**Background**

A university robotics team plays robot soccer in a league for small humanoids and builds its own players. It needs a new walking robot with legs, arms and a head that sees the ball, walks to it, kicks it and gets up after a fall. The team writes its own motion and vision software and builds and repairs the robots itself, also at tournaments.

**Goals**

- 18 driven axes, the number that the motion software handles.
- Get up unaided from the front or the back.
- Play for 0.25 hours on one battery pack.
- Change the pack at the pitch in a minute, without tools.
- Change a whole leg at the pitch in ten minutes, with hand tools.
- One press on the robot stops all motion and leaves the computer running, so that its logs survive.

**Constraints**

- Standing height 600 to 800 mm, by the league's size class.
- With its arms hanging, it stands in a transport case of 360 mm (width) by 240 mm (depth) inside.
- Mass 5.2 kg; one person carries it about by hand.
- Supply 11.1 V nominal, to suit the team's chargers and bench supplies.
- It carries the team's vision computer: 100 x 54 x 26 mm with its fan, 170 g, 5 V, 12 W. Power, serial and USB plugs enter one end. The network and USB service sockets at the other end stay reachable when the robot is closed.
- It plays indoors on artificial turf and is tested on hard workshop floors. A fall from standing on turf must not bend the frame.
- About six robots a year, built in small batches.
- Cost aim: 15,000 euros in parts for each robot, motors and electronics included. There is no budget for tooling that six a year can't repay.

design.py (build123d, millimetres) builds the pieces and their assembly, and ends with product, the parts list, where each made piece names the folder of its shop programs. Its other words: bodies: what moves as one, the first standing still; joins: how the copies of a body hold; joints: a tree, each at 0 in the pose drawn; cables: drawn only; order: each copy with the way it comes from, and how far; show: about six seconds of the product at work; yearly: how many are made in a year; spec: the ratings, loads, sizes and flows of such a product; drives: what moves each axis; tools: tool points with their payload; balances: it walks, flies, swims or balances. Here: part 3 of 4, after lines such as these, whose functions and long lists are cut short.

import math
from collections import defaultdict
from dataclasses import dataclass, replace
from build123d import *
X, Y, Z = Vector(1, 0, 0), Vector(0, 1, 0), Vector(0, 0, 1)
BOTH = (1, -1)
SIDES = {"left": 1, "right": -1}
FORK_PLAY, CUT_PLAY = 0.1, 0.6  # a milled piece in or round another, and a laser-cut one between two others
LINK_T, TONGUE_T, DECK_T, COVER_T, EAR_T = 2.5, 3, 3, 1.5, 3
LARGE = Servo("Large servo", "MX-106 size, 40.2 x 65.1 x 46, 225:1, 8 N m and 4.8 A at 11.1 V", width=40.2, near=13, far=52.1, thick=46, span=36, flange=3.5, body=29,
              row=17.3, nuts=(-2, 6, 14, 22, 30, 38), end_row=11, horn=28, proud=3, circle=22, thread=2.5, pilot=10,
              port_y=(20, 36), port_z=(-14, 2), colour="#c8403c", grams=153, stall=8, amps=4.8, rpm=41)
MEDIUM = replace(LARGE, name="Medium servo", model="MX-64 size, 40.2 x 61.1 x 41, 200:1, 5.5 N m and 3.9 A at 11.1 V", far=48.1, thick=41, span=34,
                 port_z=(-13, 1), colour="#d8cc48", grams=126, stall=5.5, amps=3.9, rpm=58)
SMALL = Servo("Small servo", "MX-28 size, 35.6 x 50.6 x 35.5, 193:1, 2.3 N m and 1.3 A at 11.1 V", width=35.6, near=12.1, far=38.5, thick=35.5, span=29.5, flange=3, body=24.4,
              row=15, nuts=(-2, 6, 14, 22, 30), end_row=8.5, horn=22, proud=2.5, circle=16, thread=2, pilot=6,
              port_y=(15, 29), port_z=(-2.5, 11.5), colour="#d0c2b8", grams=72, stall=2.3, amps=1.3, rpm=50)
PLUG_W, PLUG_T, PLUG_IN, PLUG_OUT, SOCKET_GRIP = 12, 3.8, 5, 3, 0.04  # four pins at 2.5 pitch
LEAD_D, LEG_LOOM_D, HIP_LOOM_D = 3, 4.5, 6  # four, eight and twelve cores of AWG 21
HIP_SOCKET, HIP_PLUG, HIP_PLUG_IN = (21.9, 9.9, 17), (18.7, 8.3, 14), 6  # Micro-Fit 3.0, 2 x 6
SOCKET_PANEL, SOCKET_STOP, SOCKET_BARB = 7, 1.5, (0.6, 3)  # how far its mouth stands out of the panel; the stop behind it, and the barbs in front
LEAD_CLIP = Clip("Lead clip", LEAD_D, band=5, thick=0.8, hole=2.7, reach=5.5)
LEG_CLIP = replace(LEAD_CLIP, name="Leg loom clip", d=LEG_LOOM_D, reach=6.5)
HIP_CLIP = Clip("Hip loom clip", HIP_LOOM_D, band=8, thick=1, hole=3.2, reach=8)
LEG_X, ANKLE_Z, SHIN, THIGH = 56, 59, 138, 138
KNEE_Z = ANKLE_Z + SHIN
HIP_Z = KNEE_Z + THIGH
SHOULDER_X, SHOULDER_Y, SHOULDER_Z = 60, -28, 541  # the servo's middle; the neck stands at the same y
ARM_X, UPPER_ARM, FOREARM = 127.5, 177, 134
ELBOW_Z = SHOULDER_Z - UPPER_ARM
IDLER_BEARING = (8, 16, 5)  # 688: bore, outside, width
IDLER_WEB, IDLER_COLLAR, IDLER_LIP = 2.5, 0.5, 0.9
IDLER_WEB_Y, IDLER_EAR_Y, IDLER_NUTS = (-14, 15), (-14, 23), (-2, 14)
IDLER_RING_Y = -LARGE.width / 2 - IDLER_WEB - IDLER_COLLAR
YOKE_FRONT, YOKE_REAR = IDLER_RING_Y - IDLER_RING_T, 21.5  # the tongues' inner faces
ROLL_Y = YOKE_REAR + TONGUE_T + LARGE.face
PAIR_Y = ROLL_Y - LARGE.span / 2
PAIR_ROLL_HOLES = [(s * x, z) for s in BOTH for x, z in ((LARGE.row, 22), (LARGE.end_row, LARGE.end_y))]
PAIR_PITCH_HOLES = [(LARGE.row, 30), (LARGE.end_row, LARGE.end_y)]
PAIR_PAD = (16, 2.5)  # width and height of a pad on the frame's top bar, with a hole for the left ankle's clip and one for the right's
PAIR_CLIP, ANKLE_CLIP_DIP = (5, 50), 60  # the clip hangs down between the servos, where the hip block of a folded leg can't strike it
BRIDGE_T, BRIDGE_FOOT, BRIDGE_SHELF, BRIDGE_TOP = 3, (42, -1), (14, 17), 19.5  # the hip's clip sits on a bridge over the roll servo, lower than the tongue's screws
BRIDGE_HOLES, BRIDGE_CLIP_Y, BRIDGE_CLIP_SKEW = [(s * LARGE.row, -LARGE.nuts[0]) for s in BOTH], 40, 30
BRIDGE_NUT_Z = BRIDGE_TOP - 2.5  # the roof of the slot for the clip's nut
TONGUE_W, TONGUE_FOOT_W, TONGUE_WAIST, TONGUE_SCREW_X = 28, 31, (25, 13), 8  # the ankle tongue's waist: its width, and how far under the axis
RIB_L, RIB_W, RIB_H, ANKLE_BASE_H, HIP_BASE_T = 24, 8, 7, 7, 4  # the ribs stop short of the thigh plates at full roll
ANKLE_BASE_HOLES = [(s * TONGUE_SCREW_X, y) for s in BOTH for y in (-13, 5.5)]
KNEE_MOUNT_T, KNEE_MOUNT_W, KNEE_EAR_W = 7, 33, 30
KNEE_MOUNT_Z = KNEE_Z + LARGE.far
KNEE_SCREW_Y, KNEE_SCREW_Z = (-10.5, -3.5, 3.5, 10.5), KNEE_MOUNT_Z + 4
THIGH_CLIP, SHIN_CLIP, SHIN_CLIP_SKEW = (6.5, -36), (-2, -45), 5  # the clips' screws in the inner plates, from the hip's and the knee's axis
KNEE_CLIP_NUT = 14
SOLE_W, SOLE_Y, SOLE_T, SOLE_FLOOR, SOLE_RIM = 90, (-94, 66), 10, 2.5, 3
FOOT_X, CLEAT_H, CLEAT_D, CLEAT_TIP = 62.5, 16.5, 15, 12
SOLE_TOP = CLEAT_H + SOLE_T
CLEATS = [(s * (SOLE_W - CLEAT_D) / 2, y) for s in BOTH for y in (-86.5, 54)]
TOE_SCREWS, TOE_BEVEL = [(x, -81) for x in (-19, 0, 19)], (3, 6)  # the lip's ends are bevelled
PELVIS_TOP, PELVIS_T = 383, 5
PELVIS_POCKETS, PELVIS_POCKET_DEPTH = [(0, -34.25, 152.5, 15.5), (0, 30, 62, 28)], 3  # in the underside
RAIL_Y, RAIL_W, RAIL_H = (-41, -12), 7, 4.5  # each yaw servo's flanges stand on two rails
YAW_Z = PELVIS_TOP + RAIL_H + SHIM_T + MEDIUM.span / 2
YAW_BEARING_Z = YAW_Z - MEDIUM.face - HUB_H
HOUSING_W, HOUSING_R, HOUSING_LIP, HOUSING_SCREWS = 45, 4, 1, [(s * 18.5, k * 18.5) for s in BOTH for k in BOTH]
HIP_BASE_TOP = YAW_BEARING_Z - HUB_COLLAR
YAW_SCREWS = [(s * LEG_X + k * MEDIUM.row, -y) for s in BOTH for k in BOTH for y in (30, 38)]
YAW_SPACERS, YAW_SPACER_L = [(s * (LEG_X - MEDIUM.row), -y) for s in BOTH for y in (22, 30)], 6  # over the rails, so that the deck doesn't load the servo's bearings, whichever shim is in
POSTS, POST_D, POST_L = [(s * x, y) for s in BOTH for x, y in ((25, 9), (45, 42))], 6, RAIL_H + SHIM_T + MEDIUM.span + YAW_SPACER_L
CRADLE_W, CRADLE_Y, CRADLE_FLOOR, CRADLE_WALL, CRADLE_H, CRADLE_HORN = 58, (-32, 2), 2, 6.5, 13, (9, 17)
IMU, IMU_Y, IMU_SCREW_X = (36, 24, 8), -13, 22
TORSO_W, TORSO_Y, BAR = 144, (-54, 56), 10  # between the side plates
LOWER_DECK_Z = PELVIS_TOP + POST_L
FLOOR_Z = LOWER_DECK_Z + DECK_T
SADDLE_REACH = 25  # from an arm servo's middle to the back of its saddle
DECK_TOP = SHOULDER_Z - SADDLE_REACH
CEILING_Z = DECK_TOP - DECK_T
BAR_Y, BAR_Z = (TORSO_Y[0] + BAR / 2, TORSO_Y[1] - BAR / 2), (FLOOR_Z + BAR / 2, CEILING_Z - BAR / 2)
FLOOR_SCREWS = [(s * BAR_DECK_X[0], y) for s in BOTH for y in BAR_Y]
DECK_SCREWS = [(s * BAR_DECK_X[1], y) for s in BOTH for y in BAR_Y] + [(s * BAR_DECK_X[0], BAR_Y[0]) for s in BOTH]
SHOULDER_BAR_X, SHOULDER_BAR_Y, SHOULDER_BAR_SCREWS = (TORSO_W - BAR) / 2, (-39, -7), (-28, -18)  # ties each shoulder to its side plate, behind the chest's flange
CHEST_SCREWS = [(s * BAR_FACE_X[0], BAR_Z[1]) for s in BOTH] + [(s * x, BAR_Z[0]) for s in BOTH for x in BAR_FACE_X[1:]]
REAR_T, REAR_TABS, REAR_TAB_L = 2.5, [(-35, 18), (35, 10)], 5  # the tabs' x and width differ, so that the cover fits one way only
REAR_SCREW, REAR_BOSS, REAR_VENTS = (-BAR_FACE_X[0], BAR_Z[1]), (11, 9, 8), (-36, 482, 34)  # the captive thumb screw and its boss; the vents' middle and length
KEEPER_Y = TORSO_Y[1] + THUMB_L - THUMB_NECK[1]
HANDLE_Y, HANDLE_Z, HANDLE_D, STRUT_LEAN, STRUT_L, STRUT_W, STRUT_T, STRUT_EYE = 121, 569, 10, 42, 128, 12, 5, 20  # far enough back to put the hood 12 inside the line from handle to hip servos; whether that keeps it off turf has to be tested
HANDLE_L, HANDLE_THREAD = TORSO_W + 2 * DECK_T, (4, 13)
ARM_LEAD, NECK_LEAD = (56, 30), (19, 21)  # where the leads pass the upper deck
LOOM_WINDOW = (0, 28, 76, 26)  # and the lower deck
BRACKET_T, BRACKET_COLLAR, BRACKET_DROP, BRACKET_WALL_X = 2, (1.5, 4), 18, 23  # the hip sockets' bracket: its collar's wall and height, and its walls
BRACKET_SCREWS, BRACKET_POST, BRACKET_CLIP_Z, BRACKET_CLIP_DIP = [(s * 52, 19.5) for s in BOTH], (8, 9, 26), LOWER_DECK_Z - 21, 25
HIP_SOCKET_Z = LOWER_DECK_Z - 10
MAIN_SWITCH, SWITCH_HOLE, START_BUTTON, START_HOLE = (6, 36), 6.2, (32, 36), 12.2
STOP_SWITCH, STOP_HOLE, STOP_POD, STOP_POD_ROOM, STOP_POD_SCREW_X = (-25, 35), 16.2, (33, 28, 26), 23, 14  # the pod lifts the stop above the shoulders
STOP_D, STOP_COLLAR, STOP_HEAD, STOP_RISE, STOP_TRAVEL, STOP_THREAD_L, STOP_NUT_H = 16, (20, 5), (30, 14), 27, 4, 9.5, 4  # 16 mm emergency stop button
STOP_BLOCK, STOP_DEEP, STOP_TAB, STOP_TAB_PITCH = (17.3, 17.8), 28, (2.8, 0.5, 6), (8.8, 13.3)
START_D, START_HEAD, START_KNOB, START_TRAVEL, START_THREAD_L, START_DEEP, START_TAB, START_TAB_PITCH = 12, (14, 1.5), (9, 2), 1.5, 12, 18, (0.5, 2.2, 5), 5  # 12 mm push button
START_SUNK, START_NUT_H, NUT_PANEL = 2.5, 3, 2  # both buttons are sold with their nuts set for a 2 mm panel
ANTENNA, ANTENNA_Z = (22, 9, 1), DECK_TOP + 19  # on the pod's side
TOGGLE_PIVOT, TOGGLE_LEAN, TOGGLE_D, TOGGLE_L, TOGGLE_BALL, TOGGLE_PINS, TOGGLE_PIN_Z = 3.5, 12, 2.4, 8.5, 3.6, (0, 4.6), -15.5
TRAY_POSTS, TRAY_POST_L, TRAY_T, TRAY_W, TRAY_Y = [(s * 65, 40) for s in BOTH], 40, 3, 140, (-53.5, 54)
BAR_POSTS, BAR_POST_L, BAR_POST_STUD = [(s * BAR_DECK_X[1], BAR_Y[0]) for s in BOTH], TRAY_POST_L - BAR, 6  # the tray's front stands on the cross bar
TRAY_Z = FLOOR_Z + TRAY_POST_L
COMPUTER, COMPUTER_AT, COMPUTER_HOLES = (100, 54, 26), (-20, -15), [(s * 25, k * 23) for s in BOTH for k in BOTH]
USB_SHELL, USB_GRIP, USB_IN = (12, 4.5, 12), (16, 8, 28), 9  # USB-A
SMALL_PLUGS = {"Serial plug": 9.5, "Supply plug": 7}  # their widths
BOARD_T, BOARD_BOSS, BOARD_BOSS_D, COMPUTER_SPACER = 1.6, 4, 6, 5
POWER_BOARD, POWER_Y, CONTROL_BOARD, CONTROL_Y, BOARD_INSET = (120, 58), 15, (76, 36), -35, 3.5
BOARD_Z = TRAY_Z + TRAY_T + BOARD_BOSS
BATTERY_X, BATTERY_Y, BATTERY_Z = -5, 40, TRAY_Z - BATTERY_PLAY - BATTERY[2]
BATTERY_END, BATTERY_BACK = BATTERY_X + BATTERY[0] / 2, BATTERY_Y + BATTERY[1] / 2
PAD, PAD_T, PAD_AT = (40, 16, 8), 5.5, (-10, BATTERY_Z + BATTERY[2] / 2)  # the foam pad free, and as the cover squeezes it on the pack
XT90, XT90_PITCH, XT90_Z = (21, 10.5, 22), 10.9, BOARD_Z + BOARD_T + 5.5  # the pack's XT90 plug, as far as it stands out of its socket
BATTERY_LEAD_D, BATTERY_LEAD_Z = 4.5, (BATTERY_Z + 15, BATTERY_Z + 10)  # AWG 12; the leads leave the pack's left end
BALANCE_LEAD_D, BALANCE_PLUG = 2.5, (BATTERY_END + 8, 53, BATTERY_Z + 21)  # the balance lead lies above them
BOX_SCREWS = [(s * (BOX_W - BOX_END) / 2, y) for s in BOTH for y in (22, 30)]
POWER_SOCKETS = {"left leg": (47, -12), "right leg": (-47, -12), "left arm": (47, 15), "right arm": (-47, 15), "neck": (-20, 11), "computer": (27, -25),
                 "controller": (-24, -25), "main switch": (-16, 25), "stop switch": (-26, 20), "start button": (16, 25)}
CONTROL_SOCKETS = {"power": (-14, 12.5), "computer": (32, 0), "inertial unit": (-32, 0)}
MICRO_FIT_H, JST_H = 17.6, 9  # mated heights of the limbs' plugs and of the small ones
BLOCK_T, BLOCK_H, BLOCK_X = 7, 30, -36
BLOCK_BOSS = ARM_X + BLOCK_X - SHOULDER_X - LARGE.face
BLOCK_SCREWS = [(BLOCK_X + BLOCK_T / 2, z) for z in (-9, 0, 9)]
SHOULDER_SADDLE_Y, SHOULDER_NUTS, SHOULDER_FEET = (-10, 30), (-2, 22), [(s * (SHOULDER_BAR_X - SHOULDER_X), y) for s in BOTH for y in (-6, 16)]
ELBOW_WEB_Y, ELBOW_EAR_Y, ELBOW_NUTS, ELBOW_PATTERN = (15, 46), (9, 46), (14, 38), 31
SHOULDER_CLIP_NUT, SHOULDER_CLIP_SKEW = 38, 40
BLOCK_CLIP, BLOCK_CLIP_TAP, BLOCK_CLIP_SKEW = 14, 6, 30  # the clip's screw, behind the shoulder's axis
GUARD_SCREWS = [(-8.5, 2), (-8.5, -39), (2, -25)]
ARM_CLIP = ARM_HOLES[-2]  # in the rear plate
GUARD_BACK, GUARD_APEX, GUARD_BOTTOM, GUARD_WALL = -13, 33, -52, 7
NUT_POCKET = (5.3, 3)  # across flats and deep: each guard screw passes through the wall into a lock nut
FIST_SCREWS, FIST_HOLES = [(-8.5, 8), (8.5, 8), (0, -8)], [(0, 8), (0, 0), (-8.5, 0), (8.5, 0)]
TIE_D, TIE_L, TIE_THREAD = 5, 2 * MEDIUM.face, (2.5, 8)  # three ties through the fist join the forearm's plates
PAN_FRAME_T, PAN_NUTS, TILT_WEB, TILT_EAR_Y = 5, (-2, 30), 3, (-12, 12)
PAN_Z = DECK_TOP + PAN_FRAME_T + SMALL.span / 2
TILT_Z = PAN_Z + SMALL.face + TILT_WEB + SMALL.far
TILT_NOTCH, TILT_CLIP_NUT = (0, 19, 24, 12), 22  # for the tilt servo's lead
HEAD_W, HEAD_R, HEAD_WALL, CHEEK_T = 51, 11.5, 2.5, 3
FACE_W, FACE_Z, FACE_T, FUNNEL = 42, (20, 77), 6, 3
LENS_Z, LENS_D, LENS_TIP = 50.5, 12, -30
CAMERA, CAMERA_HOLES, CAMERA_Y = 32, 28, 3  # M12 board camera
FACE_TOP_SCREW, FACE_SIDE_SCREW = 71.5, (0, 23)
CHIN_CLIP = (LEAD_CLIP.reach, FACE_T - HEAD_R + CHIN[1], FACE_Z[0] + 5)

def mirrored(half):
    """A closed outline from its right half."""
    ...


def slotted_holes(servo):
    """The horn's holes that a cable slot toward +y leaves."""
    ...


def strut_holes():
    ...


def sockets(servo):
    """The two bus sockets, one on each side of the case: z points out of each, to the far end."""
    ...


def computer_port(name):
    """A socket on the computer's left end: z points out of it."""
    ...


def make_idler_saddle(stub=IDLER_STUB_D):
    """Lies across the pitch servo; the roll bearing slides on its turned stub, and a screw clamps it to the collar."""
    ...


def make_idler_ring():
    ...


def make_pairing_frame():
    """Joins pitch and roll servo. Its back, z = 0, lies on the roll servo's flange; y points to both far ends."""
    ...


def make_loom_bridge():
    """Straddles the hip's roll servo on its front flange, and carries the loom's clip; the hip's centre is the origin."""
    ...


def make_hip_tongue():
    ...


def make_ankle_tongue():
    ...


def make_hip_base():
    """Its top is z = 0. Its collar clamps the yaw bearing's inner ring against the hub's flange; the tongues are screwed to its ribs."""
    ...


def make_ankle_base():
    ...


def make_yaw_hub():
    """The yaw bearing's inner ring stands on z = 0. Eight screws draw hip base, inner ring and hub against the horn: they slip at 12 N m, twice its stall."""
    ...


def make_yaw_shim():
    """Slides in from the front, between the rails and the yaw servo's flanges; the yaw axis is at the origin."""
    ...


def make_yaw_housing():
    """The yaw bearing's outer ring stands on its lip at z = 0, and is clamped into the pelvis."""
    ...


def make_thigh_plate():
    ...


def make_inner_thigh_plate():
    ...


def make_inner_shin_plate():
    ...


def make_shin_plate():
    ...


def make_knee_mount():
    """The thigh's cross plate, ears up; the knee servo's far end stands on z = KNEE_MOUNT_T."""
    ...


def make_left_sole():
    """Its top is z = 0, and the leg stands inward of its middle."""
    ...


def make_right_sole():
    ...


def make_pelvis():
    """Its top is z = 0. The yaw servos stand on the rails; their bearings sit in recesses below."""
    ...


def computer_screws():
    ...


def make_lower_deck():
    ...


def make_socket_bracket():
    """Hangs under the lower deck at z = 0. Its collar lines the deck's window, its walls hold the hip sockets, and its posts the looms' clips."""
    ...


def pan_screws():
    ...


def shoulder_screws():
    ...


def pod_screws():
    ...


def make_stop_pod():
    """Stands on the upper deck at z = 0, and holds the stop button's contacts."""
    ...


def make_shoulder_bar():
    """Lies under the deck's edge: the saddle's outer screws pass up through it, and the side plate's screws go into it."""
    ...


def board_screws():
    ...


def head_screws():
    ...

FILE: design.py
# ================================================================ where each copy stands, what it moves with, and when it goes in
places, bodies, joins, joints, drives, ports, leads, clips = defaultdict(list), defaultdict(list, torso=[]), [], [], [], {}, {}, {}


def frame(origin, z=Z, x=None):
    return (Plane(Vector(origin), z_dir=z) if x is None else Plane(Vector(origin), x_dir=x, z_dir=z)).location


def frame_zy(origin, z, y):
    return frame(origin, z, y.cross(z))


def facing(place):
    return Plane(place).z_dir


def numbers(vector):
    return [round(v, 3) + 0.0 for v in vector]


def copy(name, body, place):
    places[name].append(place)
    bodies[body].append(f"{name}-{len(places[name])}")
    return bodies[body][-1]


def put(copies, way=None, travel=40):
    step = {"put": [copies] if isinstance(copies, str) else list(copies)}
    return step if way is None else {**step, "from": numbers(way), "travel": travel}


def fit(name, body, place, way=None, travel=40):
    return put(copy(name, body, place), way, travel)


def group(name, steps, way=None, travel=60):
    return [{"group": name, "steps": steps}, put("@" + name, way, travel)]


def screws(name, body, face, points, travel=22):
    """Screws whose heads bear on the plane z = 0 of face."""
    return put([copy(name, body, face * Pos(*p)) for p in points], facing(face), travel)


def level(z, way=1):
    """A level face; seen from below, its y is reversed."""
    return frame((0, 0, z), Z * way, X)


def below(points):
    return [(x, -y) for x, y in points]


def flank(x, y, z, way):
    """A face across x, whose own x and y are the robot's y and z where it looks to the left."""
    return frame_zy((x, y, z), X * way, Z)


def veering(way, toward, angle):
    return way * math.cos(math.radians(angle)) + toward * math.sin(math.radians(angle))


def clip(name, kind, body, screw, seat, normal, way, toward, hanging=False, sunk=False):
    """A clip with its screw at this seat. It reaches toward the lead, which runs this way; a hanging clip is turned over, and hangs beyond the seat's edge,
    and a sunk one is lowered into its place along the seat."""
    aside, top = (toward - way * toward.dot(way)).normalized(), seat + normal * (2 * kind.thick)
    place = frame(top, -normal, aside) if hanging else frame(seat, normal, aside)
    clips[name] = [(body, (place * Pos(kind.reach, 0, kind.rise)).position + way * (k * kind.band / 2)) for k in (-1, 1)]
    return [fit(kind.name, body, place, -toward if sunk else normal, 10), fit(screw, body, frame(top, normal), normal, 12)]


def plug(name, piece, body, host, socket, long=PLUG_OUT, travel=10, then=()):
    """A plug in its socket, and the place where its lead begins; then lists the further moves by which it leaves a tight place."""
    step = fit(piece, body, socket, facing(socket), travel)
    if then:
        step = {"put": step["put"], "path": [numbers(move) for move in (facing(socket) * travel, *then)]}
    joins.append([step["put"][0], host, "press"])  # its contacts and a detent hold a plug
    leads[name] = (body, (socket * Pos(0, 0, long)).position, facing(socket))
    return step


def mount_servo(servo, joint, case_body, horn_body, centre, out, far, idler=False):
    """The copies of a servo; its drive and its sockets are noted under the joint's name."""
    place = frame_zy(centre, out, far)
    unit = [copy(f"{servo.name} case", case_body, place), copy(f"{servo.name} horn", horn_body, place), copy(f"{servo.name} port", case_body, place)]
    if idler:
        unit.append(copy(f"{servo.name} idler", horn_body, frame_zy(centre, -out, far)))
    lasting = math.floor(servo.stall / 3 * 10) / 10
    drives.append({"joint": joint, "by": unit[:2], "rated": lasting, "peak": servo.stall, "speed": servo.rpm * 6})
    ports[joint] = (case_body, unit[2], [place * socket for socket in sockets(servo).values()])
    return unit


def bus_plug(joint, side, name="in", **way):
    """A plug in the socket on this side of a servo."""
    body, host, both = ports[joint]
    return plug(f"{joint} {name}", "Bus plug", body, host, max(both, key=lambda socket: socket.position.dot(side)), **way)


def hinge(name, on, moves, at, axis, span, **more):
    joints.append({"name": name, "type": "hinge", "on": on, "moves": moves, "at": numbers(at), "axis": numbers(axis), "range": span, **more})


def button(name, unit, top, travel):
    joints.append({"name": name, "type": "slide", "on": "torso", "moves": f"{name} head", "at": numbers(top), "axis": numbers(-Z), "range": [0, travel], "holds_by": unit})


def ear_screws(servo, body, centre, axis, far, points):
    """Screws through a saddle's ears into both flanges; points are (across, along far) where x = far cross axis."""
    return [screws("Screw M2.5x6", body, frame_zy(centre + axis * s * (servo.fork + EAR_T), axis * s, far), [(s * x, y) for x, y in points]) for s in BOTH]

def block_steps(name, s, centre, far, yoke, block, link, tongue_name):
    """A roll servo behind a pitch servo, with the two tongues of the yoke."""
    out, ring_face = X * s, centre + Y * IDLER_RING_Y
    roll = [put(mount_servo(LARGE, f"{name} roll", block, yoke, centre + Y * ROLL_Y, -Y, far))]
    if far.Z < 0:
        roll += [fit("Loom bridge", block, Pos(centre), Z), screws("Screw M2.5x6", block, frame_zy(centre + Y * (PAIR_Y - BRIDGE_T), -Y, Z), BRIDGE_HOLES)]
    roll += [fit(tongue_name, yoke, frame_zy(centre + Y * (YOKE_REAR + TONGUE_T), -Y, far), -Y),
             screws("Screw M2.5x6", yoke, frame_zy(centre + Y * YOKE_REAR, -Y, far), LARGE.horn_holes),
             fit("Pairing frame", block, frame_zy(centre + Y * PAIR_Y, -Y, far), -Y),
             screws("Screw M2.5x6", block, frame_zy(centre + Y * (PAIR_Y - EAR_T), -Y, far), PAIR_ROLL_HOLES, 30)]
    pitch = [put(mount_servo(LARGE, f"{name} pitch", block, link, centre, out, far, idler=True))]
    saddle = copy("Idler saddle", block, frame_zy(centre - Y * (LARGE.width / 2 + IDLER_WEB), Y, far))
    ring = copy("Idler ring", yoke, frame_zy(ring_face, -Y, far))
    inner, outer = copy("Idler bearing inner ring", block, frame(ring_face, -Y)), copy("Idler bearing outer ring", yoke, frame(ring_face, -Y))
    joins.append([outer, ring, "press"])
    back = far.cross(X).dot(Y)
    pitch += [put(saddle, -Y), *ear_screws(LARGE, block, centre, X, far, [(-back * LARGE.row, y) for y in IDLER_NUTS]),
              *group(f"{name} idler", [put(ring), put([inner, outer], Y, 15)], -Y, 20),
              screws("Screw M5x6", block, frame(ring_face - Y * IDLER_BEARING[2], -Y), [(0, 0)])]
    return [*roll, *group(f"{name} pitch unit", pitch, -Y), *ear_screws(LARGE, block, centre, X, far, [(back * y, z) for y, z in PAIR_PITCH_HOLES]),
            fit(tongue_name, yoke, frame_zy(centre + Y * YOKE_FRONT, -Y, far), -Y),
            screws("Screw M2.5x8", yoke, frame_zy(centre + Y * (YOKE_FRONT - TONGUE_T), -Y, far), LARGE.horn_holes[::2])]


def tongue_screws(body, x, z):
    return [screws("Screw M3x8", body, frame_zy((x, y, z), way, Z), [(k * TONGUE_SCREW_X, 0) for k in BOTH]) for y, way in ((YOKE_FRONT - TONGUE_T, -Y), (YOKE_REAR + TONGUE_T, Y))]


def leg_steps(side):
    s = SIDES[side]
    x, out = s * LEG_X, X * s
    yoke, hip, thigh, shin, ankle, foot = (f"{side} {part}" for part in ("hip yoke", "hip block", "thigh", "shin", "ankle block", "foot"))
    at_hip, at_knee, at_ankle = (Vector(x, 0, z) for z in (HIP_Z, KNEE_Z, ANKLE_Z))
    other = next(name for name in SIDES if name != side)
    room = {**{f"{arm} shoulder": 90 for arm in SIDES}, f"{other} hip roll": 20}  # a leg swings fully with the arms raised and the other leg aside
    hinge(f"{side} hip yaw", "torso", yoke, at_hip, Z * s, [-45, 45], after=room)
    hinge(f"{side} hip roll", yoke, hip, at_hip, -Y * s, [-15, 40], after=room)
    hinge(f"{side} hip pitch", hip, thigh, at_hip, -X, [-30, 110])
    hinge(f"{side} knee", thigh, shin, at_knee, X, [0, 135], after={f"{side} hip pitch": 105, f"{side} ankle pitch": 68})  # it folds fully in a squat
    hinge(f"{side} ankle pitch", shin, ankle, at_ankle, -X, [-70, 70])
    hinge(f"{side} ankle roll", ankle, foot, at_ankle, -Y * s, [-30, 30])

    def plate(name, body, z, way):
        return fit(name, body, flank(x + way * (LARGE.face + LINK_T / 2) - LINK_T / 2, 0, z, 1), X * way)

    def plate_screws(name, body, z, way, points):
        return screws(name, body, flank(x + way * (LARGE.face + LINK_T), 0, z, way), points)

    mount = [(y, 0) for y in KNEE_SCREW_Y]
    steps = [put(mount_servo(LARGE, f"{side} knee", thigh, shin, at_knee, out, Z, idler=True)),
             fit("Knee mount", thigh, frame((x, 0, KNEE_MOUNT_Z + KNEE_MOUNT_T), -Z, X), Z),
             *ear_screws(LARGE, thigh, at_knee, X, Z, [(k * LARGE.end_row, LARGE.end_y) for k in BOTH]),
             plate("Thigh plate", thigh, HIP_Z, s), plate_screws("Screw M2.5x8", thigh, KNEE_SCREW_Z, s, mount),
             *group(hip, block_steps(f"{side} hip", s, at_hip, -Z, yoke, hip, thigh, "Hip tongue"), -out),
             plate_screws("Screw M2.5x6", thigh, HIP_Z, s, slotted_holes(LARGE)),
             plate("Inner thigh plate", thigh, HIP_Z, -s), plate_screws("Screw M2.5x8", thigh, KNEE_SCREW_Z, -s, mount),
             plate_screws("Screw M2.5x6", thigh, HIP_Z, -s, [(y, z) for y, z in LARGE.horn_holes if abs(y) > abs(z)]),
             plate("Shin plate", shin, KNEE_Z, s), plate_screws("Screw M2.5x6", shin, KNEE_Z, s, LARGE.horn_holes),
             *group(ankle, block_steps(f"{side} ankle", s, at_ankle, Z, foot, ankle, shin, "Ankle tongue"), -out),
             plate_screws("Screw M2.5x6", shin, ANKLE_Z, s, LARGE.horn_holes), plate("Inner shin plate", shin, KNEE_Z, -s),
             *[plate_screws("Screw M2.5x6", shin, z, -s, LARGE.horn_holes[::2]) for z in (KNEE_Z, ANKLE_Z)],
             fit("Ankle base", foot, Pos(x, 0, SOLE_TOP), -Z), *tongue_screws(foot, x, SOLE_TOP + ANKLE_BASE_H / 2)]
    sole = Pos(s * FOOT_X, 0, SOLE_TOP)
    shoe = [fit(f"{side.capitalize()} sole", foot, sole), put([copy("Cleat", foot, Pos(s * FOOT_X + a, b, 0)) for a, b in CLEATS], -Z, 20),
            screws("Cleat screw", foot, sole, CLEATS, 30), fit("Toe guard", foot, sole, Z),
            screws("Tapping screw 2.9x9.5", foot, Pos(s * FOOT_X, 0, 0) * level(SOLE_TOP - SOLE_FLOOR, -1), below(TOE_SCREWS), 30)]
    steps += [*group(foot, shoe, -Z), screws("Screw M3x8", foot, Pos(x, 0, 0) * level(SOLE_TOP - SOLE_FLOOR, -1), below(ANKLE_BASE_HOLES), 30)]
    loom = [bus_plug(f"{side} {joint}", face) for joint, face in (("hip roll", -out), ("hip pitch", -Y), ("knee", Y), ("ankle pitch", -Y), ("ankle roll", -out))]
    return [*steps, *loom,
            fit("Keeper nut", hip, frame(at_hip + Vector(0, BRIDGE_CLIP_Y, BRIDGE_NUT_Z), -Z, Y), Y, 14),
            *clip(hip, HIP_CLIP, hip, "Screw M3x8", at_hip + Vector(0, BRIDGE_CLIP_Y, BRIDGE_TOP), Z, veering(-Y, -out, BRIDGE_CLIP_SKEW), Y),
            *clip(thigh, LEG_CLIP, thigh, "Screw M2.5x4", at_hip + Vector(-s * (LARGE.face + LINK_T), *THIGH_CLIP), -out, -Z, -Y),
            *clip(f"{side} knee", LEG_CLIP, thigh, "Screw M2.5x5", at_knee + Vector(s * LARGE.span / 2, LARGE.row, KNEE_CLIP_NUT), out, -Z, Y, hanging=True),
            *clip(shin, LEG_CLIP, shin, "Screw M2.5x4", at_knee + Vector(-s * LARGE.face, *SHIN_CLIP), out, veering(-Z, Y, SHIN_CLIP_SKEW), Y),
            *clip(ankle, LEG_CLIP, ankle, "Screw M2.5x6", at_ankle + Vector(-s * PAIR_CLIP[0], PAIR_Y - EAR_T - PAIR_PAD[1], PAIR_CLIP[1]), -Y,
                  veering(-out, -Z, ANKLE_CLIP_DIP), -Z, sunk=True)]


def hip_socket(s):
    return frame_zy((s * (BRACKET_WALL_X + BRACKET_T / 2 + SOCKET_PANEL), LOOM_WINDOW[1], HIP_SOCKET_Z), X * s, Z)


def hang_leg(side):
    """A leg comes with its loom on: four screws, one plug and one clip join it to the torso."""
    s, (x, y) = SIDES[side], BRACKET_SCREWS[0]
    return [*group(f"{side} leg", leg_steps(side), -Z), *tongue_screws(f"{side} hip yoke", s * LEG_X, HIP_BASE_TOP - HIP_BASE_T - RIB_H / 2),
            plug(f"{side} hip plug", "Hip plug", "torso", f"Hip socket-{BOTH.index(s) + 1}", hip_socket(s), HIP_PLUG[2] - HIP_PLUG_IN, 7, [-Z * 22, X * s * 45]),
            *clip(f"{side} hip", HIP_CLIP, "torso", "Tapping screw 2.9x9.5", Vector(s * x, y + BRACKET_POST[1] / 2, BRACKET_CLIP_Z), Y, veering(X * s, -Z, BRACKET_CLIP_DIP), Z)]


def pelvis_steps():
    """Each yaw bearing is clamped to the pelvis, and the horn is bolted to its hub; the servo's case is then shimmed where it stands, and screwed down."""
    steps = [fit("Pelvis", "torso", Pos(0, 0, PELVIS_TOP))]
    for side, s in SIDES.items():
        x, yoke = s * LEG_X, f"{side} hip yoke"
        seat, axis = Pos(x, 0, YAW_BEARING_Z), Pos(x, 0, 0)
        steps += [put([copy("Yaw bearing inner ring", yoke, seat), copy("Yaw bearing outer ring", "torso", seat)], -Z, 15), fit("Yaw housing", "torso", seat, -Z, 15),
                  screws("Housing screw", "torso", axis * level(YAW_BEARING_Z - HOUSING_LIP, -1), HOUSING_SCREWS), fit("Yaw hub", yoke, seat, Z, 20),
                  put(mount_servo(MEDIUM, f"{side} hip yaw", "torso", yoke, Vector(x, 0, YAW_Z), -Z, -Y), Z), fit("Hip base", yoke, Pos(x, 0, HIP_BASE_TOP), -Z),
                  screws("Screw M2.5x16", yoke, axis * level(HIP_BASE_TOP - HIP_BASE_T, -1), MEDIUM.horn_holes), fit("Yaw shim", "torso", Pos(x, 0, PELVIS_TOP + RAIL_H), -Y),
                  screws("Screw M2.5x10", "torso", level(PELVIS_TOP - PELVIS_T + PELVIS_POCKET_DEPTH, -1), below([p for p in YAW_SCREWS if p[0] * s > 0]))]
    return [*steps, fit("Sensor cradle", "torso", Pos(0, 0, PELVIS_TOP), Z), fit("Inertial unit", "torso", Pos(0, IMU_Y, PELVIS_TOP + CRADLE_FLOOR), Z),
            screws("Screw M3x8", "torso", level(PELVIS_TOP + CRADLE_FLOOR + 2), [(s * IMU_SCREW_X, IMU_Y) for s in BOTH]),
            put([copy("Pelvis post", "torso", Pos(x, y, PELVIS_TOP)) for x, y in POSTS], Z), screws("Screw M3x10", "torso", level(PELVIS_TOP - PELVIS_T, -1), below(POSTS)),
            put([copy("Yaw spacer", "torso", Pos(x, y, LOWER_DECK_Z - YAW_SPACER_L)) for x, y in YAW_SPACERS], Z)]


def switch_steps():
    main, start, stop = Pos(*MAIN_SWITCH, DECK_TOP) * Rot(0, 0, 90), Pos(*START_BUTTON, DECK_TOP), Pos(*STOP_SWITCH, DECK_TOP + STOP_POD[2])
    toggle = [copy("Main switch", "torso", main), copy("Main switch lever", "main switch lever", main * Pos(0, 0, TOGGLE_PIVOT) * Rot(0, -TOGGLE_LEAN, 0))]
    push = [copy("Start button", "torso", start), copy("Start button knob", "start button head", start)]
    mushroom = [copy("Stop switch", "torso", stop), copy("Stop switch head", "stop switch head", stop)]
    hinge("main switch", "torso", "main switch lever", main.position + Z * TOGGLE_PIVOT, -X, [0, 2 * TOGGLE_LEAN], holds_by=toggle)
    button("start button", push, start.position, START_TRAVEL)
    button("stop switch", mushroom, stop.position, STOP_TRAVEL)
    antenna = flank(STOP_SWITCH[0] + STOP_POD[0] / 2, STOP_SWITCH[1], ANTENNA_Z, 1)
    pod = [fit("Stop pod", "torso", Pos(*STOP_SWITCH, DECK_TOP)), put(mushroom, Z, 20), fit("Stop switch nut", "torso", stop * Pos(0, 0, NUT_PANEL - DECK_T), -Z),
           fit("Stop switch contacts", "torso", stop, -Z), fit("Antenna", "torso", antenna, X, 12)]
    joins.append(["Antenna-1", "Stop pod-1", "glue"])
    return [put(toggle, -Z, 25), fit("Switch nut", "torso", main, Z, 20), put(push, Z, 30), fit("Start button nut", "torso", start * Pos(0, 0, NUT_PANEL - DECK_T), -Z, 30),
            *group("stop pod", pod, Z), screws("Tapping screw 2.2x9.5", "torso", level(CEILING_Z, -1), below(pod_screws()))]


def torso_steps():
    lower = [fit("Lower deck", "torso", Pos(0, 0, LOWER_DECK_Z)), fit("Socket bracket", "torso", Pos(0, 0, LOWER_DECK_Z), -Z, 15),
             screws("Tapping screw 2.9x9.5", "torso", level(FLOOR_Z), BRACKET_SCREWS), *[fit("Hip socket", "torso", hip_socket(s), -X * s, 12) for s in BOTH],
             put([copy("Cross bar", "torso", Pos(0, y, BAR_Z[0])) for y in BAR_Y], Z),
             put([copy("Tray post", "torso", Pos(x, y, FLOOR_Z)) for x, y in TRAY_POSTS], Z),
             screws("Screw M3x8", "torso", level(LOWER_DECK_Z, -1), below(FLOOR_SCREWS + TRAY_POSTS)),
             put([copy("Bar post", "torso", Pos(x, y, FLOOR_Z + BAR)) for x, y in BAR_POSTS], Z)]
    joins.extend([f"Hip socket-{n}", "Socket bracket-1", "snap"] for n in (1, 2))
    feet, computer = computer_screws(), Pos(*COMPUTER_AT, FLOOR_Z + COMPUTER_SPACER)
    steps = [*group("lower deck", lower, Z), screws("Screw M3x8", "torso", level(FLOOR_Z), POSTS), screws("Screw M2.5x12", "torso", level(FLOOR_Z), YAW_SPACERS),
             put([copy("Computer spacer", "torso", Pos(x, y, FLOOR_Z)) for x, y in feet], Z), fit("Computer", "torso", computer, Z),
             screws("Screw M3x10", "torso", level(FLOOR_Z + COMPUTER_SPACER + BOARD_T), feet),
             plug("USB plug", "USB plug", "torso", "Computer-1", computer * computer_port("USB plug"), USB_SHELL[2] - USB_IN + USB_GRIP[2], 15),
             *[plug(name, name, "torso", "Computer-1", computer * computer_port(name), travel=15) for name in SMALL_PLUGS]]
    tray = [fit("Board tray", "torso", Pos(0, 0, TRAY_Z)), fit("Battery box", "torso", Pos(0, 0, TRAY_Z), -Z),
            screws("Tapping screw 2.9x9.5", "torso", level(TRAY_Z + TRAY_T), BOX_SCREWS),
            fit("Power board", "torso", Pos(0, POWER_Y, BOARD_Z), Z), fit("Controller board", "torso", Pos(0, CONTROL_Y, BOARD_Z), Z),
            screws("Tapping screw 2.2x6.5", "torso", level(BOARD_Z + BOARD_T), board_screws())]
    steps += [*group("tray", tray, Z), screws("Screw M3x8", "torso", level(TRAY_Z + TRAY_T), TRAY_POSTS + BAR_POSTS), *[bus_plug(f"{side} hip yaw", -X * s) for side, s in SIDES.items()]]
    for side, s in SIDES.items():
        steps += [fit(f"{side.capitalize()} side plate", "torso", flank(s * TORSO_W / 2, 0, 0, s), X * s),
                  screws("Screw M3x8", "torso", flank(s * (TORSO_W / 2 + DECK_T), 0, 0, s), [(s * y, BAR_Z[0]) for y in BAR_Y])]
    steps.append(put([copy("Cross bar", "torso", Pos(0, y, BAR_Z[1])) for y in BAR_Y], Z))
    for s in BOTH:
        wall, strut = flank(s * HANDLE_L / 2, 0, 0, s), flank(s * (HANDLE_L / 2 + STRUT_T), 0, 0, s)
        steps += [screws("Screw M3x8", "torso", wall, [(s * BAR_Y[0], BAR_Z[1])]),
                  fit("Handle strut", "torso", flank(s * (HANDLE_L + STRUT_T) / 2 - STRUT_T / 2, HANDLE_Y, HANDLE_Z, 1) * Rot(0, 0, -STRUT_LEAN), X * s),
                  screws("Screw M3x16", "torso", strut, [(s * BAR_Y[1], BAR_Z[1])]), screws("Screw M3x8", "torso", strut, [(s * y, z) for y, z in strut_holes()])]
    upper = [fit("Upper deck", "torso", Pos(0, 0, CEILING_Z))]
    for side, s in SIDES.items():
        centre = Vector(s * SHOULDER_X, SHOULDER_Y, SHOULDER_Z)
        servo = [put(mount_servo(LARGE, f"{side} shoulder", "torso", f"{side} upper arm", centre, X * s, Y)),
                 fit("Shoulder saddle", "torso", Pos(centre - Z * SADDLE_REACH), -Z), *ear_screws(LARGE, "torso", centre, X, Y, [(MEDIUM.row, y) for y in SHOULDER_NUTS])]
        upper += group(f"{side} shoulder servo", servo, Z)
    pan = mount_servo(SMALL, "head pan", "torso", "neck", Vector(0, SHOULDER_Y, PAN_Z), Z, Y)
    upper += [screws("Screw M3x8", "torso", level(CEILING_Z, -1), below([p for p in shoulder_screws() if abs(p[0]) < SHOULDER_X])),
              put([copy("Shoulder bar", "torso", Pos(s * SHOULDER_BAR_X, 0, BAR_Z[1])) for s in BOTH], -Z),
              screws("Screw M3x20", "torso", level(CEILING_Z - BAR, -1), below([p for p in shoulder_screws() if abs(p[0]) > SHOULDER_X]), 30),
              fit("Pan frame", "torso", Pos(0, SHOULDER_Y, DECK_TOP), Z),
              put(pan, Z), screws("Screw M2.5x12", "torso", level(CEILING_Z, -1), below(pan_screws())), *switch_steps(),
              bus_plug("head pan", X), *[bus_plug(f"{side} shoulder", -Z) for side in SIDES],
              put([copy("Grommet", "torso", Pos(x, y, CEILING_Z)) for x, y in (*mirrored([ARM_LEAD]), NECK_LEAD)], Z, 10)]
    return [*steps, *group("upper deck", upper, Z), screws("Screw M3x8", "torso", level(DECK_TOP), DECK_SCREWS),
            *[screws("Screw M3x10", "torso", flank(s * HANDLE_L / 2, 0, 0, s), [(s * y, BAR_Z[1]) for y in SHOULDER_BAR_SCREWS]) for s in BOTH]]


def shoulder_nut(s, flange):
    """The seat for a clip on one of a shoulder servo's flanges."""
    return Vector(s * SHOULDER_X + flange * LARGE.span / 2, SHOULDER_Y + SHOULDER_CLIP_NUT, SHOULDER_Z + LARGE.row)


def arm_steps(side):
    s, upper, fore = SIDES[side], f"{side} upper arm", f"{side} forearm"
    out, top, elbow = X * s, Vector(s * ARM_X, SHOULDER_Y, SHOULDER_Z), Vector(s * ARM_X, SHOULDER_Y, ELBOW_Z)
    hinge(f"{side} shoulder", "torso", upper, top, -X, [-150, 150])
    hinge(f"{side} elbow", upper, fore, elbow, -X, [0, 140])

    def plate_screws(name, points):
        return [screws(name, upper, frame_zy(top + Y * k * (SADDLE_REACH + LINK_T), Y * k, Z), [(-k * s * x, z) for x, z in points]) for k in BOTH]

    steps = [put(mount_servo(MEDIUM, f"{side} elbow", upper, fore, elbow, out, Z, idler=True))]
    steps += [fit("Elbow saddle", upper, frame_zy(elbow + Y * k * SADDLE_REACH, -Y * k, Z), Y * k) for k in BOTH]
    steps += ear_screws(MEDIUM, upper, elbow, X, Z, [(k * MEDIUM.row, y) for k in BOTH for y in ELBOW_NUTS])
    steps += [fit("Upper arm plate", upper, frame(top + Y * (k * (SADDLE_REACH + LINK_T / 2) + s * LINK_T / 2), -Y * s, out), Y * k) for k in (-1, 1)]
    steps += plate_screws("Screw M2.5x6", [(x, z + ELBOW_PATTERN - UPPER_ARM) for x, z in MEDIUM.horn_holes[::2]])
    steps += [fit("Shoulder block", upper, frame(top + out * (BLOCK_X - BLOCK_BOSS), out, Y), Z), *plate_screws("Screw M2.5x8", BLOCK_SCREWS)]
    faces = {k: flank(elbow.X + k * (MEDIUM.face + LINK_T), elbow.Y, ELBOW_Z, k) for k in BOTH}
    for k in BOTH:
        steps += [fit("Forearm plate", fore, faces[k] * Pos(0, 0, -LINK_T), X * k),
                  screws("Screw M2.5x6", fore, faces[k], [(y, z) for y, z in slotted_holes(MEDIUM) if k == s or abs(y) > abs(z)])]
    drum = flank(elbow.X, elbow.Y, ELBOW_Z - FOREARM, 1)
    fist = [fit("Fist", fore, drum), put([copy("Fist tie", fore, drum * Pos(y, z, -TIE_L / 2)) for y, z in FIST_SCREWS], X, 50)]
    steps += [*group(f"{side} fist", fist, -Z), *[screws("Screw M2.5x8", fore, faces[k] * Pos(0, -FOREARM), FIST_SCREWS) for k in BOTH]]
    guard = [fit("Shoulder guard", upper, frame(top, Z, out))]
    floor = SADDLE_REACH - FORK_PLAY / 2 - GUARD_WALL + NUT_POCKET[1]
    guard += [screws("Lock nut", upper, frame_zy(top - Y * k * floor, Y * k, Z), [(-k * s * x, z) for x, z in GUARD_SCREWS], 10) for k in BOTH]
    seat = top + Vector(s * ARM_CLIP[0], SADDLE_REACH, ARM_CLIP[1])
    lead = [bus_plug(f"{side} elbow", Y), *clip(upper, LEAD_CLIP, upper, "Screw M2.5x8", seat, -Y, -Z, out), fit("Lock nut", upper, frame(seat + Y * LINK_T, Y), Y, 20),
            *clip(f"{side} block", LEAD_CLIP, upper, "Screw M2.5x5", top + Vector(s * (BLOCK_X + BLOCK_T / 2), BLOCK_CLIP, BLOCK_H / 2), Z, veering(out, Y, BLOCK_CLIP_SKEW), -Y),
            *clip(f"{side} shoulder", LEAD_CLIP, "torso", "Screw M2.5x5", shoulder_nut(s, s), out, veering(-Y, Z, SHOULDER_CLIP_SKEW), Z)]
    return [*group(f"{side} arm", steps, out), screws("Screw M2.5x16", upper, frame_zy(top + out * (BLOCK_X + BLOCK_T), out, Z), LARGE.horn_holes[::2], 60),
            *lead, *group(f"{side} guard", guard, out), *plate_screws("Screw M2.5x10", GUARD_SCREWS)]


def head_steps():
    axis, horn = Vector(0, SHOULDER_Y, TILT_Z), Pos(0, SHOULDER_Y, PAN_Z + SMALL.face)
    hinge("head pan", "torso", "neck", axis, Z, [-90, 90])
    hinge("head tilt", "neck", "head", axis, X, [-30, 75])
    eye = frame_zy(axis + Y * CAMERA_Y + Z * LENS_Z, -Y, Z)
    face = [fit("Head face", "head", Pos(axis)), put([copy("Camera board", "head", eye), copy("Camera lens", "head", eye)], Y, 45),
            screws("Tapping screw 2.2x6.5", "head", frame_zy(eye.position + Y * BOARD_T, Y, Z), [(s * CAMERA_HOLES / 2, k * CAMERA_HOLES / 2) for s in BOTH for k in BOTH]),
            *clip("camera", LEAD_CLIP, "head", "Tapping screw 2.2x6.5", axis + CHIN_CLIP, Y, -Z, -X)]
    cheeks = {s: flank(s * (SMALL.face + CHEEK_T), axis.Y, axis.Z, s) for s in BOTH}
    head = [fit("Head housing", "head", Pos(axis)), *group("face", face, -Y),
            screws("Face screw", "head", frame_zy(axis + Y * (FUNNEL - HEAD_R), -Y, Z), [(0, FACE_TOP_SCREW)]),
            *[screws("Face screw", "head", cheeks[s], [(s * FACE_SIDE_SCREW[0], FACE_SIDE_SCREW[1])]) for s in BOTH]]
    return [fit("Tilt saddle", "neck", horn, Z), screws("Screw M2x6", "neck", horn * Pos(0, 0, TILT_WEB), SMALL.horn_holes[::2]),
            put(mount_servo(SMALL, "head tilt", "neck", "head", axis, -X, -Z, idler=True), Z),
            *ear_screws(SMALL, "neck", axis, X, -Z, [(k * SMALL.end_row, SMALL.end_y) for k in BOTH]),
            bus_plug("head pan", -X, "out", travel=6, then=[-X * 8, Z * 50]), bus_plug("head tilt", Y, travel=6, then=[Y * 20]),
            *clip("pan", LEAD_CLIP, "torso", "Screw M2.5x4", Vector(SMALL.end_row, SHOULDER_Y + SMALL.end_y, PAN_Z + SMALL.span / 2), Z, X, Y),
            *clip("tilt", LEAD_CLIP, "neck", "Screw M2.5x4", axis + Vector(SMALL.span / 2, SMALL.row, -TILT_CLIP_NUT), X, -Z, Y, hanging=True),
            *group("head", head, Z), *[screws("Screw M2x6", "head", cheeks[s], head_screws()) for s in BOTH],
            *clip("camera lead", LEAD_CLIP, "torso", "Screw M2.5x5", shoulder_nut(1, -1), -X, veering(Y, -Z, SHOULDER_CLIP_SKEW), Z)]


def cover_steps():
    half = HANDLE_L / 2
    steps = [fit("Chest panel", "torso", frame_zy((0, TORSO_Y[0] - COVER_T, 0), Y, Z), -Y), screws("Chest screw", "torso", frame_zy((0, TORSO_Y[0] - COVER_T, 0), -Y, Z), CHEST_SCREWS)]
    steps += [fit("Handle bar", "torso", flank(-half, HANDLE_Y, HANDLE_Z, 1), Z),
              *[screws("Screw M4x12", "torso", flank(s * (half + STRUT_T), HANDLE_Y, HANDLE_Z, s), [(0, 0)]) for s in BOTH]]
    boss = frame((REAR_SCREW[0], TORSO_Y[1] + REAR_BOSS[2], REAR_SCREW[1]), Y)
    cover = [fit("Rear cover", "torso", Pos()), fit("Keeper nut", "torso", frame((REAR_SCREW[0], KEEPER_Y, REAR_SCREW[1]), Y, X), X, 12),
             fit("Battery pad", "torso", frame_zy((PAD_AT[0], BATTERY_BACK + PAD_T, PAD_AT[1]), -Y, Z), -Y)]
    joins.append(["Battery pad-1", "Rear cover-1", "glue"])
    pack = [copy("Battery", "torso", Pos(BATTERY_X, BATTERY_Y, BATTERY_Z)), copy("Battery plug", "torso", frame_zy((0, POWER_Y + POWER_BOARD[1] / 2, XT90_Z), Y, Z)),
            copy("Balance plug", "torso", frame_zy(Vector(BALANCE_PLUG) + Y * PLUG_OUT, -Y, Z))]
    swung = {**put("@rear cover"), "turn": {"at": [0, TORSO_Y[1] + REAR_T, FLOOR_Z], "axis": numbers(-X), "angle": 15}, "path": [[0, 1.6, 6], [0, 40, 6]]}
    return [*steps, put(pack, Y, 60), {"group": "rear cover", "steps": cover}, swung, fit("Thumb screw", "torso", boss, Y, 20)]


order = [*pelvis_steps(), *torso_steps(), *head_steps(), *cover_steps()]
for limb in (hang_leg, arm_steps):
    for side in SIDES:
        order += limb(side)


# ================================================================ leads
def cable(d, *corners):
    """A lead through corners (body, point), each rounded as widely as its neighbours allow."""
    points = [Vector(p) for _, p in corners]
    ways = [(b - a).normalized() for a, b in zip(points, points[1:])]
    turns = [0, *(math.tan(math.radians(a.get_angle(b)) / 2) for a, b in zip(ways, ways[1:])), 0]
    room = [(b - a).length / max(turns[k] + turns[k + 1], 0.01) for k, (a, b) in enumerate(zip(points, points[1:]))]
    through = [(corners[0][0], points[0], ways[0])]
    for k in range(1, len(points) - 1):
        cut = min(room[k - 1], room[k], 5 * d) * turns[k]
        for point, way in ((points[k] - ways[k - 1] * cut, ways[k - 1]), (points[k] + ways[k] * cut, ways[k])):
            if min((point - through[-1][1]).length, (point - points[-1]).length) > 2:
                through.append((corners[k][0], point, way))
    through.append((corners[-1][0], points[-1], ways[-1]))
    return {"d": d, "finish": "black rubber", "through": [[body, numbers(p), numbers(way)] for body, p, way in through]}


def leaving(name, reach):
    """A plug's back, and the first corner of its lead."""
    body, point, way = leads[name]
    return [(body, point), (body, point + way * reach)]


def entering(name, reach):
    return leaving(name, reach)[::-1]


def beyond(name, reach):
    """The end of a clip, and the first corner after it."""
    (body, start), (_, end) = clips[name]
    return [(body, end), (body, end + (end - start).normalized() * reach)]


def before(name, reach):
    (body, start), (_, end) = clips[name]
    return [(body, start - (end - start).normalized() * reach), (body, start)]


def rising(socket, board_y, z, high=JST_H, aside=(0, 0)):
    """The top of a plug on one of the boards, and the corner above it; the plug itself is part of the lead."""
    return [("torso", (socket[0] + aside[0], socket[1] + aside[1] + board_y, h)) for h in (BOARD_Z + BOARD_T + high, z)]


def on(body, *points, s=1):
    """Corners on a body; s = -1 mirrors them to the robot's right."""
    return [(body, (s * x, y, z)) for x, y, z in points]


def laid(z, *points, s=1):
    """Corners at one height in the torso."""
    return on("torso", *[(x, y, z) for x, y in points], s=s)


ARCH_Z = BOARD_Z + BOARD_T + MICRO_FIT_H + 3 * LEAD_D  # the legs' cores turn over under the upper deck
CROSS_Z = BOARD_Z + BOARD_T + JST_H + 3 * LEAD_D  # and the small leads cross the boards lower down
SLACK_Z = {"arms": 508, "neck": 504.6, "camera": 501.2, "switches": (497.4, 498.8)}  # the upper deck's service loops lie in layers over the boards

LEG_CORES_X, LEG_CORES_Z, LEG_CORES = 65.5, FLOOR_Z + 5, [(-7.5, 19), (-2.5, 23.5), (2.5, 28), (7.5, 32.5)]  # four bunches: their y at the board's plug, and under the pack


def leg_cables(side):
    """Loose cores run from the power board to the yaw servo and the hip's socket. From the hip's plug on they are one braided loom,
    clamped on each side of every loop, from which a lead breaks out for each servo. The far ends of hip and ankle block meet when the leg folds,
    so no lead lies across them: the leads go through the pairing frames, and along the pitch servos between their flanges."""
    s, socket = SIDES[side], POWER_SOCKETS[f"{side} leg"]
    hip, thigh, shin, ankle = (f"{side} {part}" for part in ("hip block", "thigh", "shin", "ankle block"))
    back = abs(hip_socket(s).position.X) - HIP_SOCKET[2]
    drop = back - 3 * LEAD_D

    def cores(k, lane):
        y = socket[1] + POWER_Y + k
        return [*rising(socket, POWER_Y, ARCH_Z, MICRO_FIT_H, (0, k)), *on("torso", (LEG_CORES_X, y, ARCH_Z), (LEG_CORES_X, y, TRAY_Z - 3), s=s),
                *laid(LEG_CORES_Z, (LEG_CORES_X, lane), (drop, lane), s=s)]

    return [
        cable(LEAD_D, *cores(*LEG_CORES[0]), *on("torso", (drop, LEG_CORES[0][1], 400), (38, -14, 394), (33, -48.2, 393.5), s=s), *entering(f"{side} hip yaw in", 9.2)),
        *[cable(LEAD_D, *cores(k, lane), *laid(HIP_SOCKET_Z, (drop, lane), (back, lane), s=s)) for k, lane in LEG_CORES[1:]],
        cable(HIP_LOOM_D, *leaving(f"{side} hip plug", 7), clips[f"{side} hip"][0], *beyond(f"{side} hip", 12), *on("torso", (96, 46, 395), s=s), *on(hip, (85, 76, 364), s=s),
              *before(hip, 9), clips[hip][1]),
        cable(LEAD_D, *beyond(hip, 6), *on(hip, (31, 31, 357), (34.5, 42, 330), (34, 38.3, 286.8), s=s), *entering(f"{side} hip roll in", 9.2)),
        cable(LEAD_D, *beyond(hip, 6), *on(hip, (32.5, 28, 354), (32.5, 25, 328), (45, 24, 313), (50, 24, 284.5), (50, -8, 284.5), s=s), *entering(f"{side} hip pitch in", 11.5)),
        cable(LEG_LOOM_D, *beyond(hip, 21), *on(hip, (19, 0, 349), s=s), *before(thigh, 8), *beyond(thigh, 8), *on(thigh, (22, 22, 263), (62, 25, 235), s=s),
              *before(f"{side} knee", 8), *beyond(f"{side} knee", 19), *on(thigh, (50, 15, 182), s=s), *before(shin, 23), *beyond(shin, 10.5),
              *on(shin, (40.5, -15, 119.5), s=s), *on(ankle, (82, -28.5, 122), (78.5, 13, 126), s=s), *before(ankle, 11), clips[ankle][1]),
        cable(LEAD_D, *on(thigh, (35, 23, 254), s=s), *entering(f"{side} knee in", 9)),
        cable(LEAD_D, *beyond(ankle, 12), *on(ankle, (41, 24, 76), (68, 23, 76), (59, 18, 109.5), (50, 0, 109.5), (50, -8, 109.5), s=s), *entering(f"{side} ankle pitch in", 11.5)),
        cable(LEAD_D, *beyond(ankle, 7), *on(ankle, (42, 22, 86), (32.5, 26, 78), (32, 43, 79), (38, 36, 107), s=s), *entering(f"{side} ankle roll in", 9.5)),
    ]


def arm_cables(side):
    """A lead for each servo, with a service loop under the deck. The elbow's crosses the shoulder in a short arch over the servo, from a clip on
    its flange to one on the shoulder block: through the whole swing it stays 10 from the chest's flange."""
    s, upper, socket, z, (x, y) = SIDES[side], f"{side} upper arm", POWER_SOCKETS[f"{side} arm"], SLACK_Z["arms"], ARM_LEAD
    return [cable(LEAD_D, *rising(socket, POWER_Y, z, MICRO_FIT_H, (0, -3)), *laid(z, (21, 3), (21, -39), (39.5, -39), (39.5, 15), s=s),
                  *on("torso", (x - 1.2, y + 1.8, z - 2.5), s=s), *entering(f"{side} shoulder in", 21)),
            cable(LEAD_D, *rising(socket, POWER_Y, z, MICRO_FIT_H, (0, 3)), *laid(z, (17.5, 4.5), (17.5, -42.3), (43, -42.3), (43, 13.5), s=s),
                  *on("torso", (x + 2, y - 0.5, z - 2), (x + 2, y - 0.5, 526), s=s), *before(f"{side} shoulder", 20), *beyond(f"{side} shoulder", 6), *on("torso", (70, -10, 588), (45, -62, 586), s=s),
                  *before(f"{side} block", 10), *beyond(f"{side} block", 9), *on(upper, (108.5, -14, 520), (127, -14.5, 495), s=s), *before(upper, 10), *beyond(upper, 10),
                  *entering(f"{side} elbow in", 20))]


def switch_cables(name, lanes, tails):
    """A core from each pin of the switch's plug, forward and back in a service loop, to each of its tabs."""
    return [cable(1.2, *rising(POWER_SOCKETS[name], POWER_Y, z, aside=(k, 0)), *laid(z, (lanes[0], 25), (lanes[0], lanes[2]), lanes[1:]), *on("torso", *tail))
            for k, z, tail in zip(BOTH, SLACK_Z["switches"], tails)]


# Rails. Pack: 11.1 V, 3 Ah, 90 A at most, on two AWG 12 leads and an XT90 plug (45 A lasting, 90 A peak), all under the rear cover. Pulling the plug parts
#   everything from the pack, and a bench supply goes into the same socket. Like all model packs it is bare cells in a case: the fuses and the controller's
#   watch on its voltage protect it, and it is charged and balanced outside the robot.
#   Three servo rails, 11.1 V, each behind a 30 A blade fuse and two MOSFETs: left leg and right leg 27.9 A each, arms and neck 20 A, with every servo at stall.
#     That is 76 A in all, and no torque limit is counted on; walking draws 8 A. The start button latches the rails on. The stop button has the controller halt
#     every servo and squat, and starts a timer on the power board that then cuts all three rails without software; the main switch cuts them at once.
#     They stay off until the next start. The latch is fed from the pack's side, so a servo that is turned by hand cannot set it.
#   5 V, 3 A: through a 3 A fuse, the main switch's MOSFET and the converter U1: computer with fan (2.4 A), camera (0.2 A), controller and inertial unit (0.2 A).
# Each servo holds its own driver and encoder, and has no brake. Each limb servo has its own 5 A fuse in a clip, its own two Micro-Fit contacts (5 A) and its own
#   pair of AWG 21 cores, so no plug or core carries another servo's current; only the RS-485 pair is shared, spliced at each break-out. The plug at the servo
#   is its maker's: it carries 1.6 A at rated torque, and 4.8 A for the seconds until the servo's overload trip. Pan and tilt share one lead: 2.6 A, 3 A fuse.
# The controller drives the bus through the power board's link, reads the inertial unit and the pack's voltage, sounds its buzzer when the pack is low, and talks to the
#   computer, which also loads its program; its lamps show through the chest's ports. The camera is on USB. The computer is reached by WLAN, or by cable through the
#   right side plate's window. A TVS array at the controller's socket guards the bus against static discharge.
# Service: undo the thumb screw, lift off the rear cover and pull the plug, and the pack slides out. Ten screws free the upper deck; with head and arms it lifts
#   100 on its service loops, which bares both boards, their fuses and their plugs. The tray's four screws free the computer. A leg parts at its hip plug, an arm at
#   its elbow's plug. The leads of arms and neck are threaded up through the deck's holes by their bus plugs, and the slit grommets go in after them.
PLUG_BACK_Y = POWER_Y + POWER_BOARD[1] / 2 + XT90[2]
BATTERY_BEND = (BATTERY_END + 3 * BATTERY_LEAD_D, PLUG_BACK_Y + 3 * BATTERY_LEAD_D)
NECK_RISERS = {name: (NECK_LEAD[0] + x, NECK_LEAD[1] + y) for name, x, y in (("neck", -1.8, -1), ("camera", 2, 0.6), ("antenna", -1, 2.6))}
ANTENNA_FOOT = (STOP_SWITCH[0] + STOP_POD[0] / 2 + 1, STOP_SWITCH[1] - 9)
cables = [
    *[lead for side in SIDES for lead in leg_cables(side) + arm_cables(side)],
    cable(LEAD_D, *rising(POWER_SOCKETS["neck"], POWER_Y, SLACK_Z["neck"]), *laid(SLACK_Z["neck"], (-9, 12), (-9, -38), (9.5, -38), (9.5, 6), NECK_RISERS["neck"]),
          *laid(525, NECK_RISERS["neck"]), *entering("head pan in", 15)),
    cable(LEAD_D, *leaving("head pan out", 10), *on("torso", (-3, 13, 547)), *before("pan", 5), *beyond("pan", 9), *on("torso", (40, 17, 567)), *on("neck", (42, 10, 601)),
          *before("tilt", 14), *beyond("tilt", 17), *entering("head tilt in", 9.5)),
    cable(LEAD_D, *on("head", (0, clips["camera"][0][1].Y, TILT_Z + LENS_Z - 11)), clips["camera"][0], *beyond("camera", 9), *on("head", (-2, 21, 609)), *on("torso", (45, 18, 610)),
          *before("camera lead", 15), *beyond("camera lead", 12), *laid(530, NECK_RISERS["camera"]), *laid(SLACK_Z["camera"], NECK_RISERS["camera"], (20, 0), (-18, -16), (-18, -39), (52, -39)),
          *on("torso", (70, -30, 485)), *entering("USB plug", 9)),
    *[cable(BATTERY_LEAD_D, *laid(z, (BATTERY_END, BATTERY_Y), (BATTERY_BEND[0], BATTERY_Y), BATTERY_BEND), *laid(XT90_Z, (k * XT90_PITCH / 2, BATTERY_BEND[1]), (k * XT90_PITCH / 2, PLUG_BACK_Y)))
      for k, z in zip(BOTH, BATTERY_LEAD_Z)],
    cable(BALANCE_LEAD_D, *laid(BALANCE_PLUG[2], (BATTERY_END, BATTERY_Y), (BALANCE_PLUG[0], BATTERY_Y), BALANCE_PLUG[:2])),
    cable(LEAD_D, *rising(POWER_SOCKETS["computer"], POWER_Y, CROSS_Z), *on("torso", (47, -20, CROSS_Z), (47, -20, 464)), *entering("Supply plug", 14)),
    cable(2, *rising(CONTROL_SOCKETS["computer"], CONTROL_Y, CROSS_Z - 3), *on("torso", (44, -34, CROSS_Z - 3), (43, -30, 460)), *entering("Serial plug", 8)),
    cable(2.5, *rising(POWER_SOCKETS["controller"], POWER_Y, CROSS_Z), *rising(CONTROL_SOCKETS["power"], CONTROL_Y, CROSS_Z)[::-1]),
    cable(2, *rising(CONTROL_SOCKETS["inertial unit"], CONTROL_Y, CROSS_Z), *on("torso", (20, -40, CROSS_Z), (50, -40, CROSS_Z - 3)), *laid(FLOOR_Z + 3, (50, -41), (12, IMU_Y)),
          *laid(PELVIS_TOP + CRADLE_FLOOR + IMU[2], (12, IMU_Y))),
    cable(1.2, *laid(FLOOR_Z + COMPUTER_SPACER + BOARD_T, (-56, -18)), *laid(SLACK_Z["camera"], (-56, -18), (-56, -40), (-30, -40), (-28, 12), NECK_RISERS["antenna"]),
          *laid(523, NECK_RISERS["antenna"], ANTENNA_FOOT), *laid(ANTENNA_Z - ANTENNA[1] / 2, ANTENNA_FOOT)),
    *switch_cables("main switch", (-12, -4, -18), [[(-4, MAIN_SWITCH[1] + y, z), (MAIN_SWITCH[0] - 1, MAIN_SWITCH[1] + y, DECK_TOP + TOGGLE_PIN_Z - 1.5)]
                                                  for y, z in zip(TOGGLE_PINS, SLACK_Z["switches"])]),
    *switch_cables("stop switch", (-28, -38, -27), [[(-38, 15, z), *[(STOP_SWITCH[0] - STOP_TAB_PITCH[0] / 2, STOP_SWITCH[1] + k * STOP_TAB_PITCH[1] / 2, h)
                                                                    for h in (z, DECK_TOP + STOP_POD[2] - STOP_DEEP - STOP_TAB[2])]] for k, z in zip(BOTH, SLACK_Z["switches"])]),
    *switch_cables("start button", (12, 20, -20), [[(20, 12, z), *[(START_BUTTON[0] + k * START_TAB_PITCH / 2, START_BUTTON[1] - y, DECK_TOP - START_DEEP - 0.7) for y in (8, 1)]]
                                                   for k, z in zip(BOTH, SLACK_Z["switches"])]),
]


def copies(name, piece):
    return [place * piece for place in places[name]]


if __name__ == "__main__":
    assembly = Compound(children=[
        *copies("Left sole", make_left_sole()),  # Left sole
        *copies("Right sole", make_right_sole()),  # Right sole
        *copies("Ankle base", make_ankle_base()),  # Ankle base
        *copies("Ankle tongue", make_ankle_tongue()),  # Ankle tongue
        *copies("Hip tongue", make_hip_tongue()),  # Hip tongue
        *copies("Hip base", make_hip_base()),  # Hip base
        *copies("Idler saddle", make_idler_saddle()),  # Idler saddle
        *copies("Idler ring", make_idler_ring()),  # Idler ring
        *copies("Pairing frame", make_pairing_frame()),  # Pairing frame
        *copies("Shin plate", make_shin_plate()),  # Shin plate
        *copies("Thigh plate", make_thigh_plate()),  # Thigh plate
        *copies("Inner shin plate", make_inner_shin_plate()),  # Inner shin plate
        *copies("Inner thigh plate", make_inner_thigh_plate()),  # Inner thigh plate
        *copies("Loom bridge", make_loom_bridge()),  # Loom bridge
        *copies("Socket bracket", make_socket_bracket()),  # Socket bracket
        *copies("Yaw shim", make_yaw_shim()),  # Yaw shim
        *copies("Knee mount", make_knee_mount()),  # Knee mount
        *copies("Yaw hub", make_yaw_hub()),  # Yaw hub
        *copies("Pelvis", make_pelvis()),  # Pelvis
        *copies("Yaw housing", make_yaw_housing()),  # Yaw housing
        *copies("Shoulder bar", make_shoulder_bar()),  # Shoulder bar
        *copies("Stop pod", make_stop_pod()),  # Stop pod
        *copies("Lower deck", make_lower_deck()),  # Lower deck
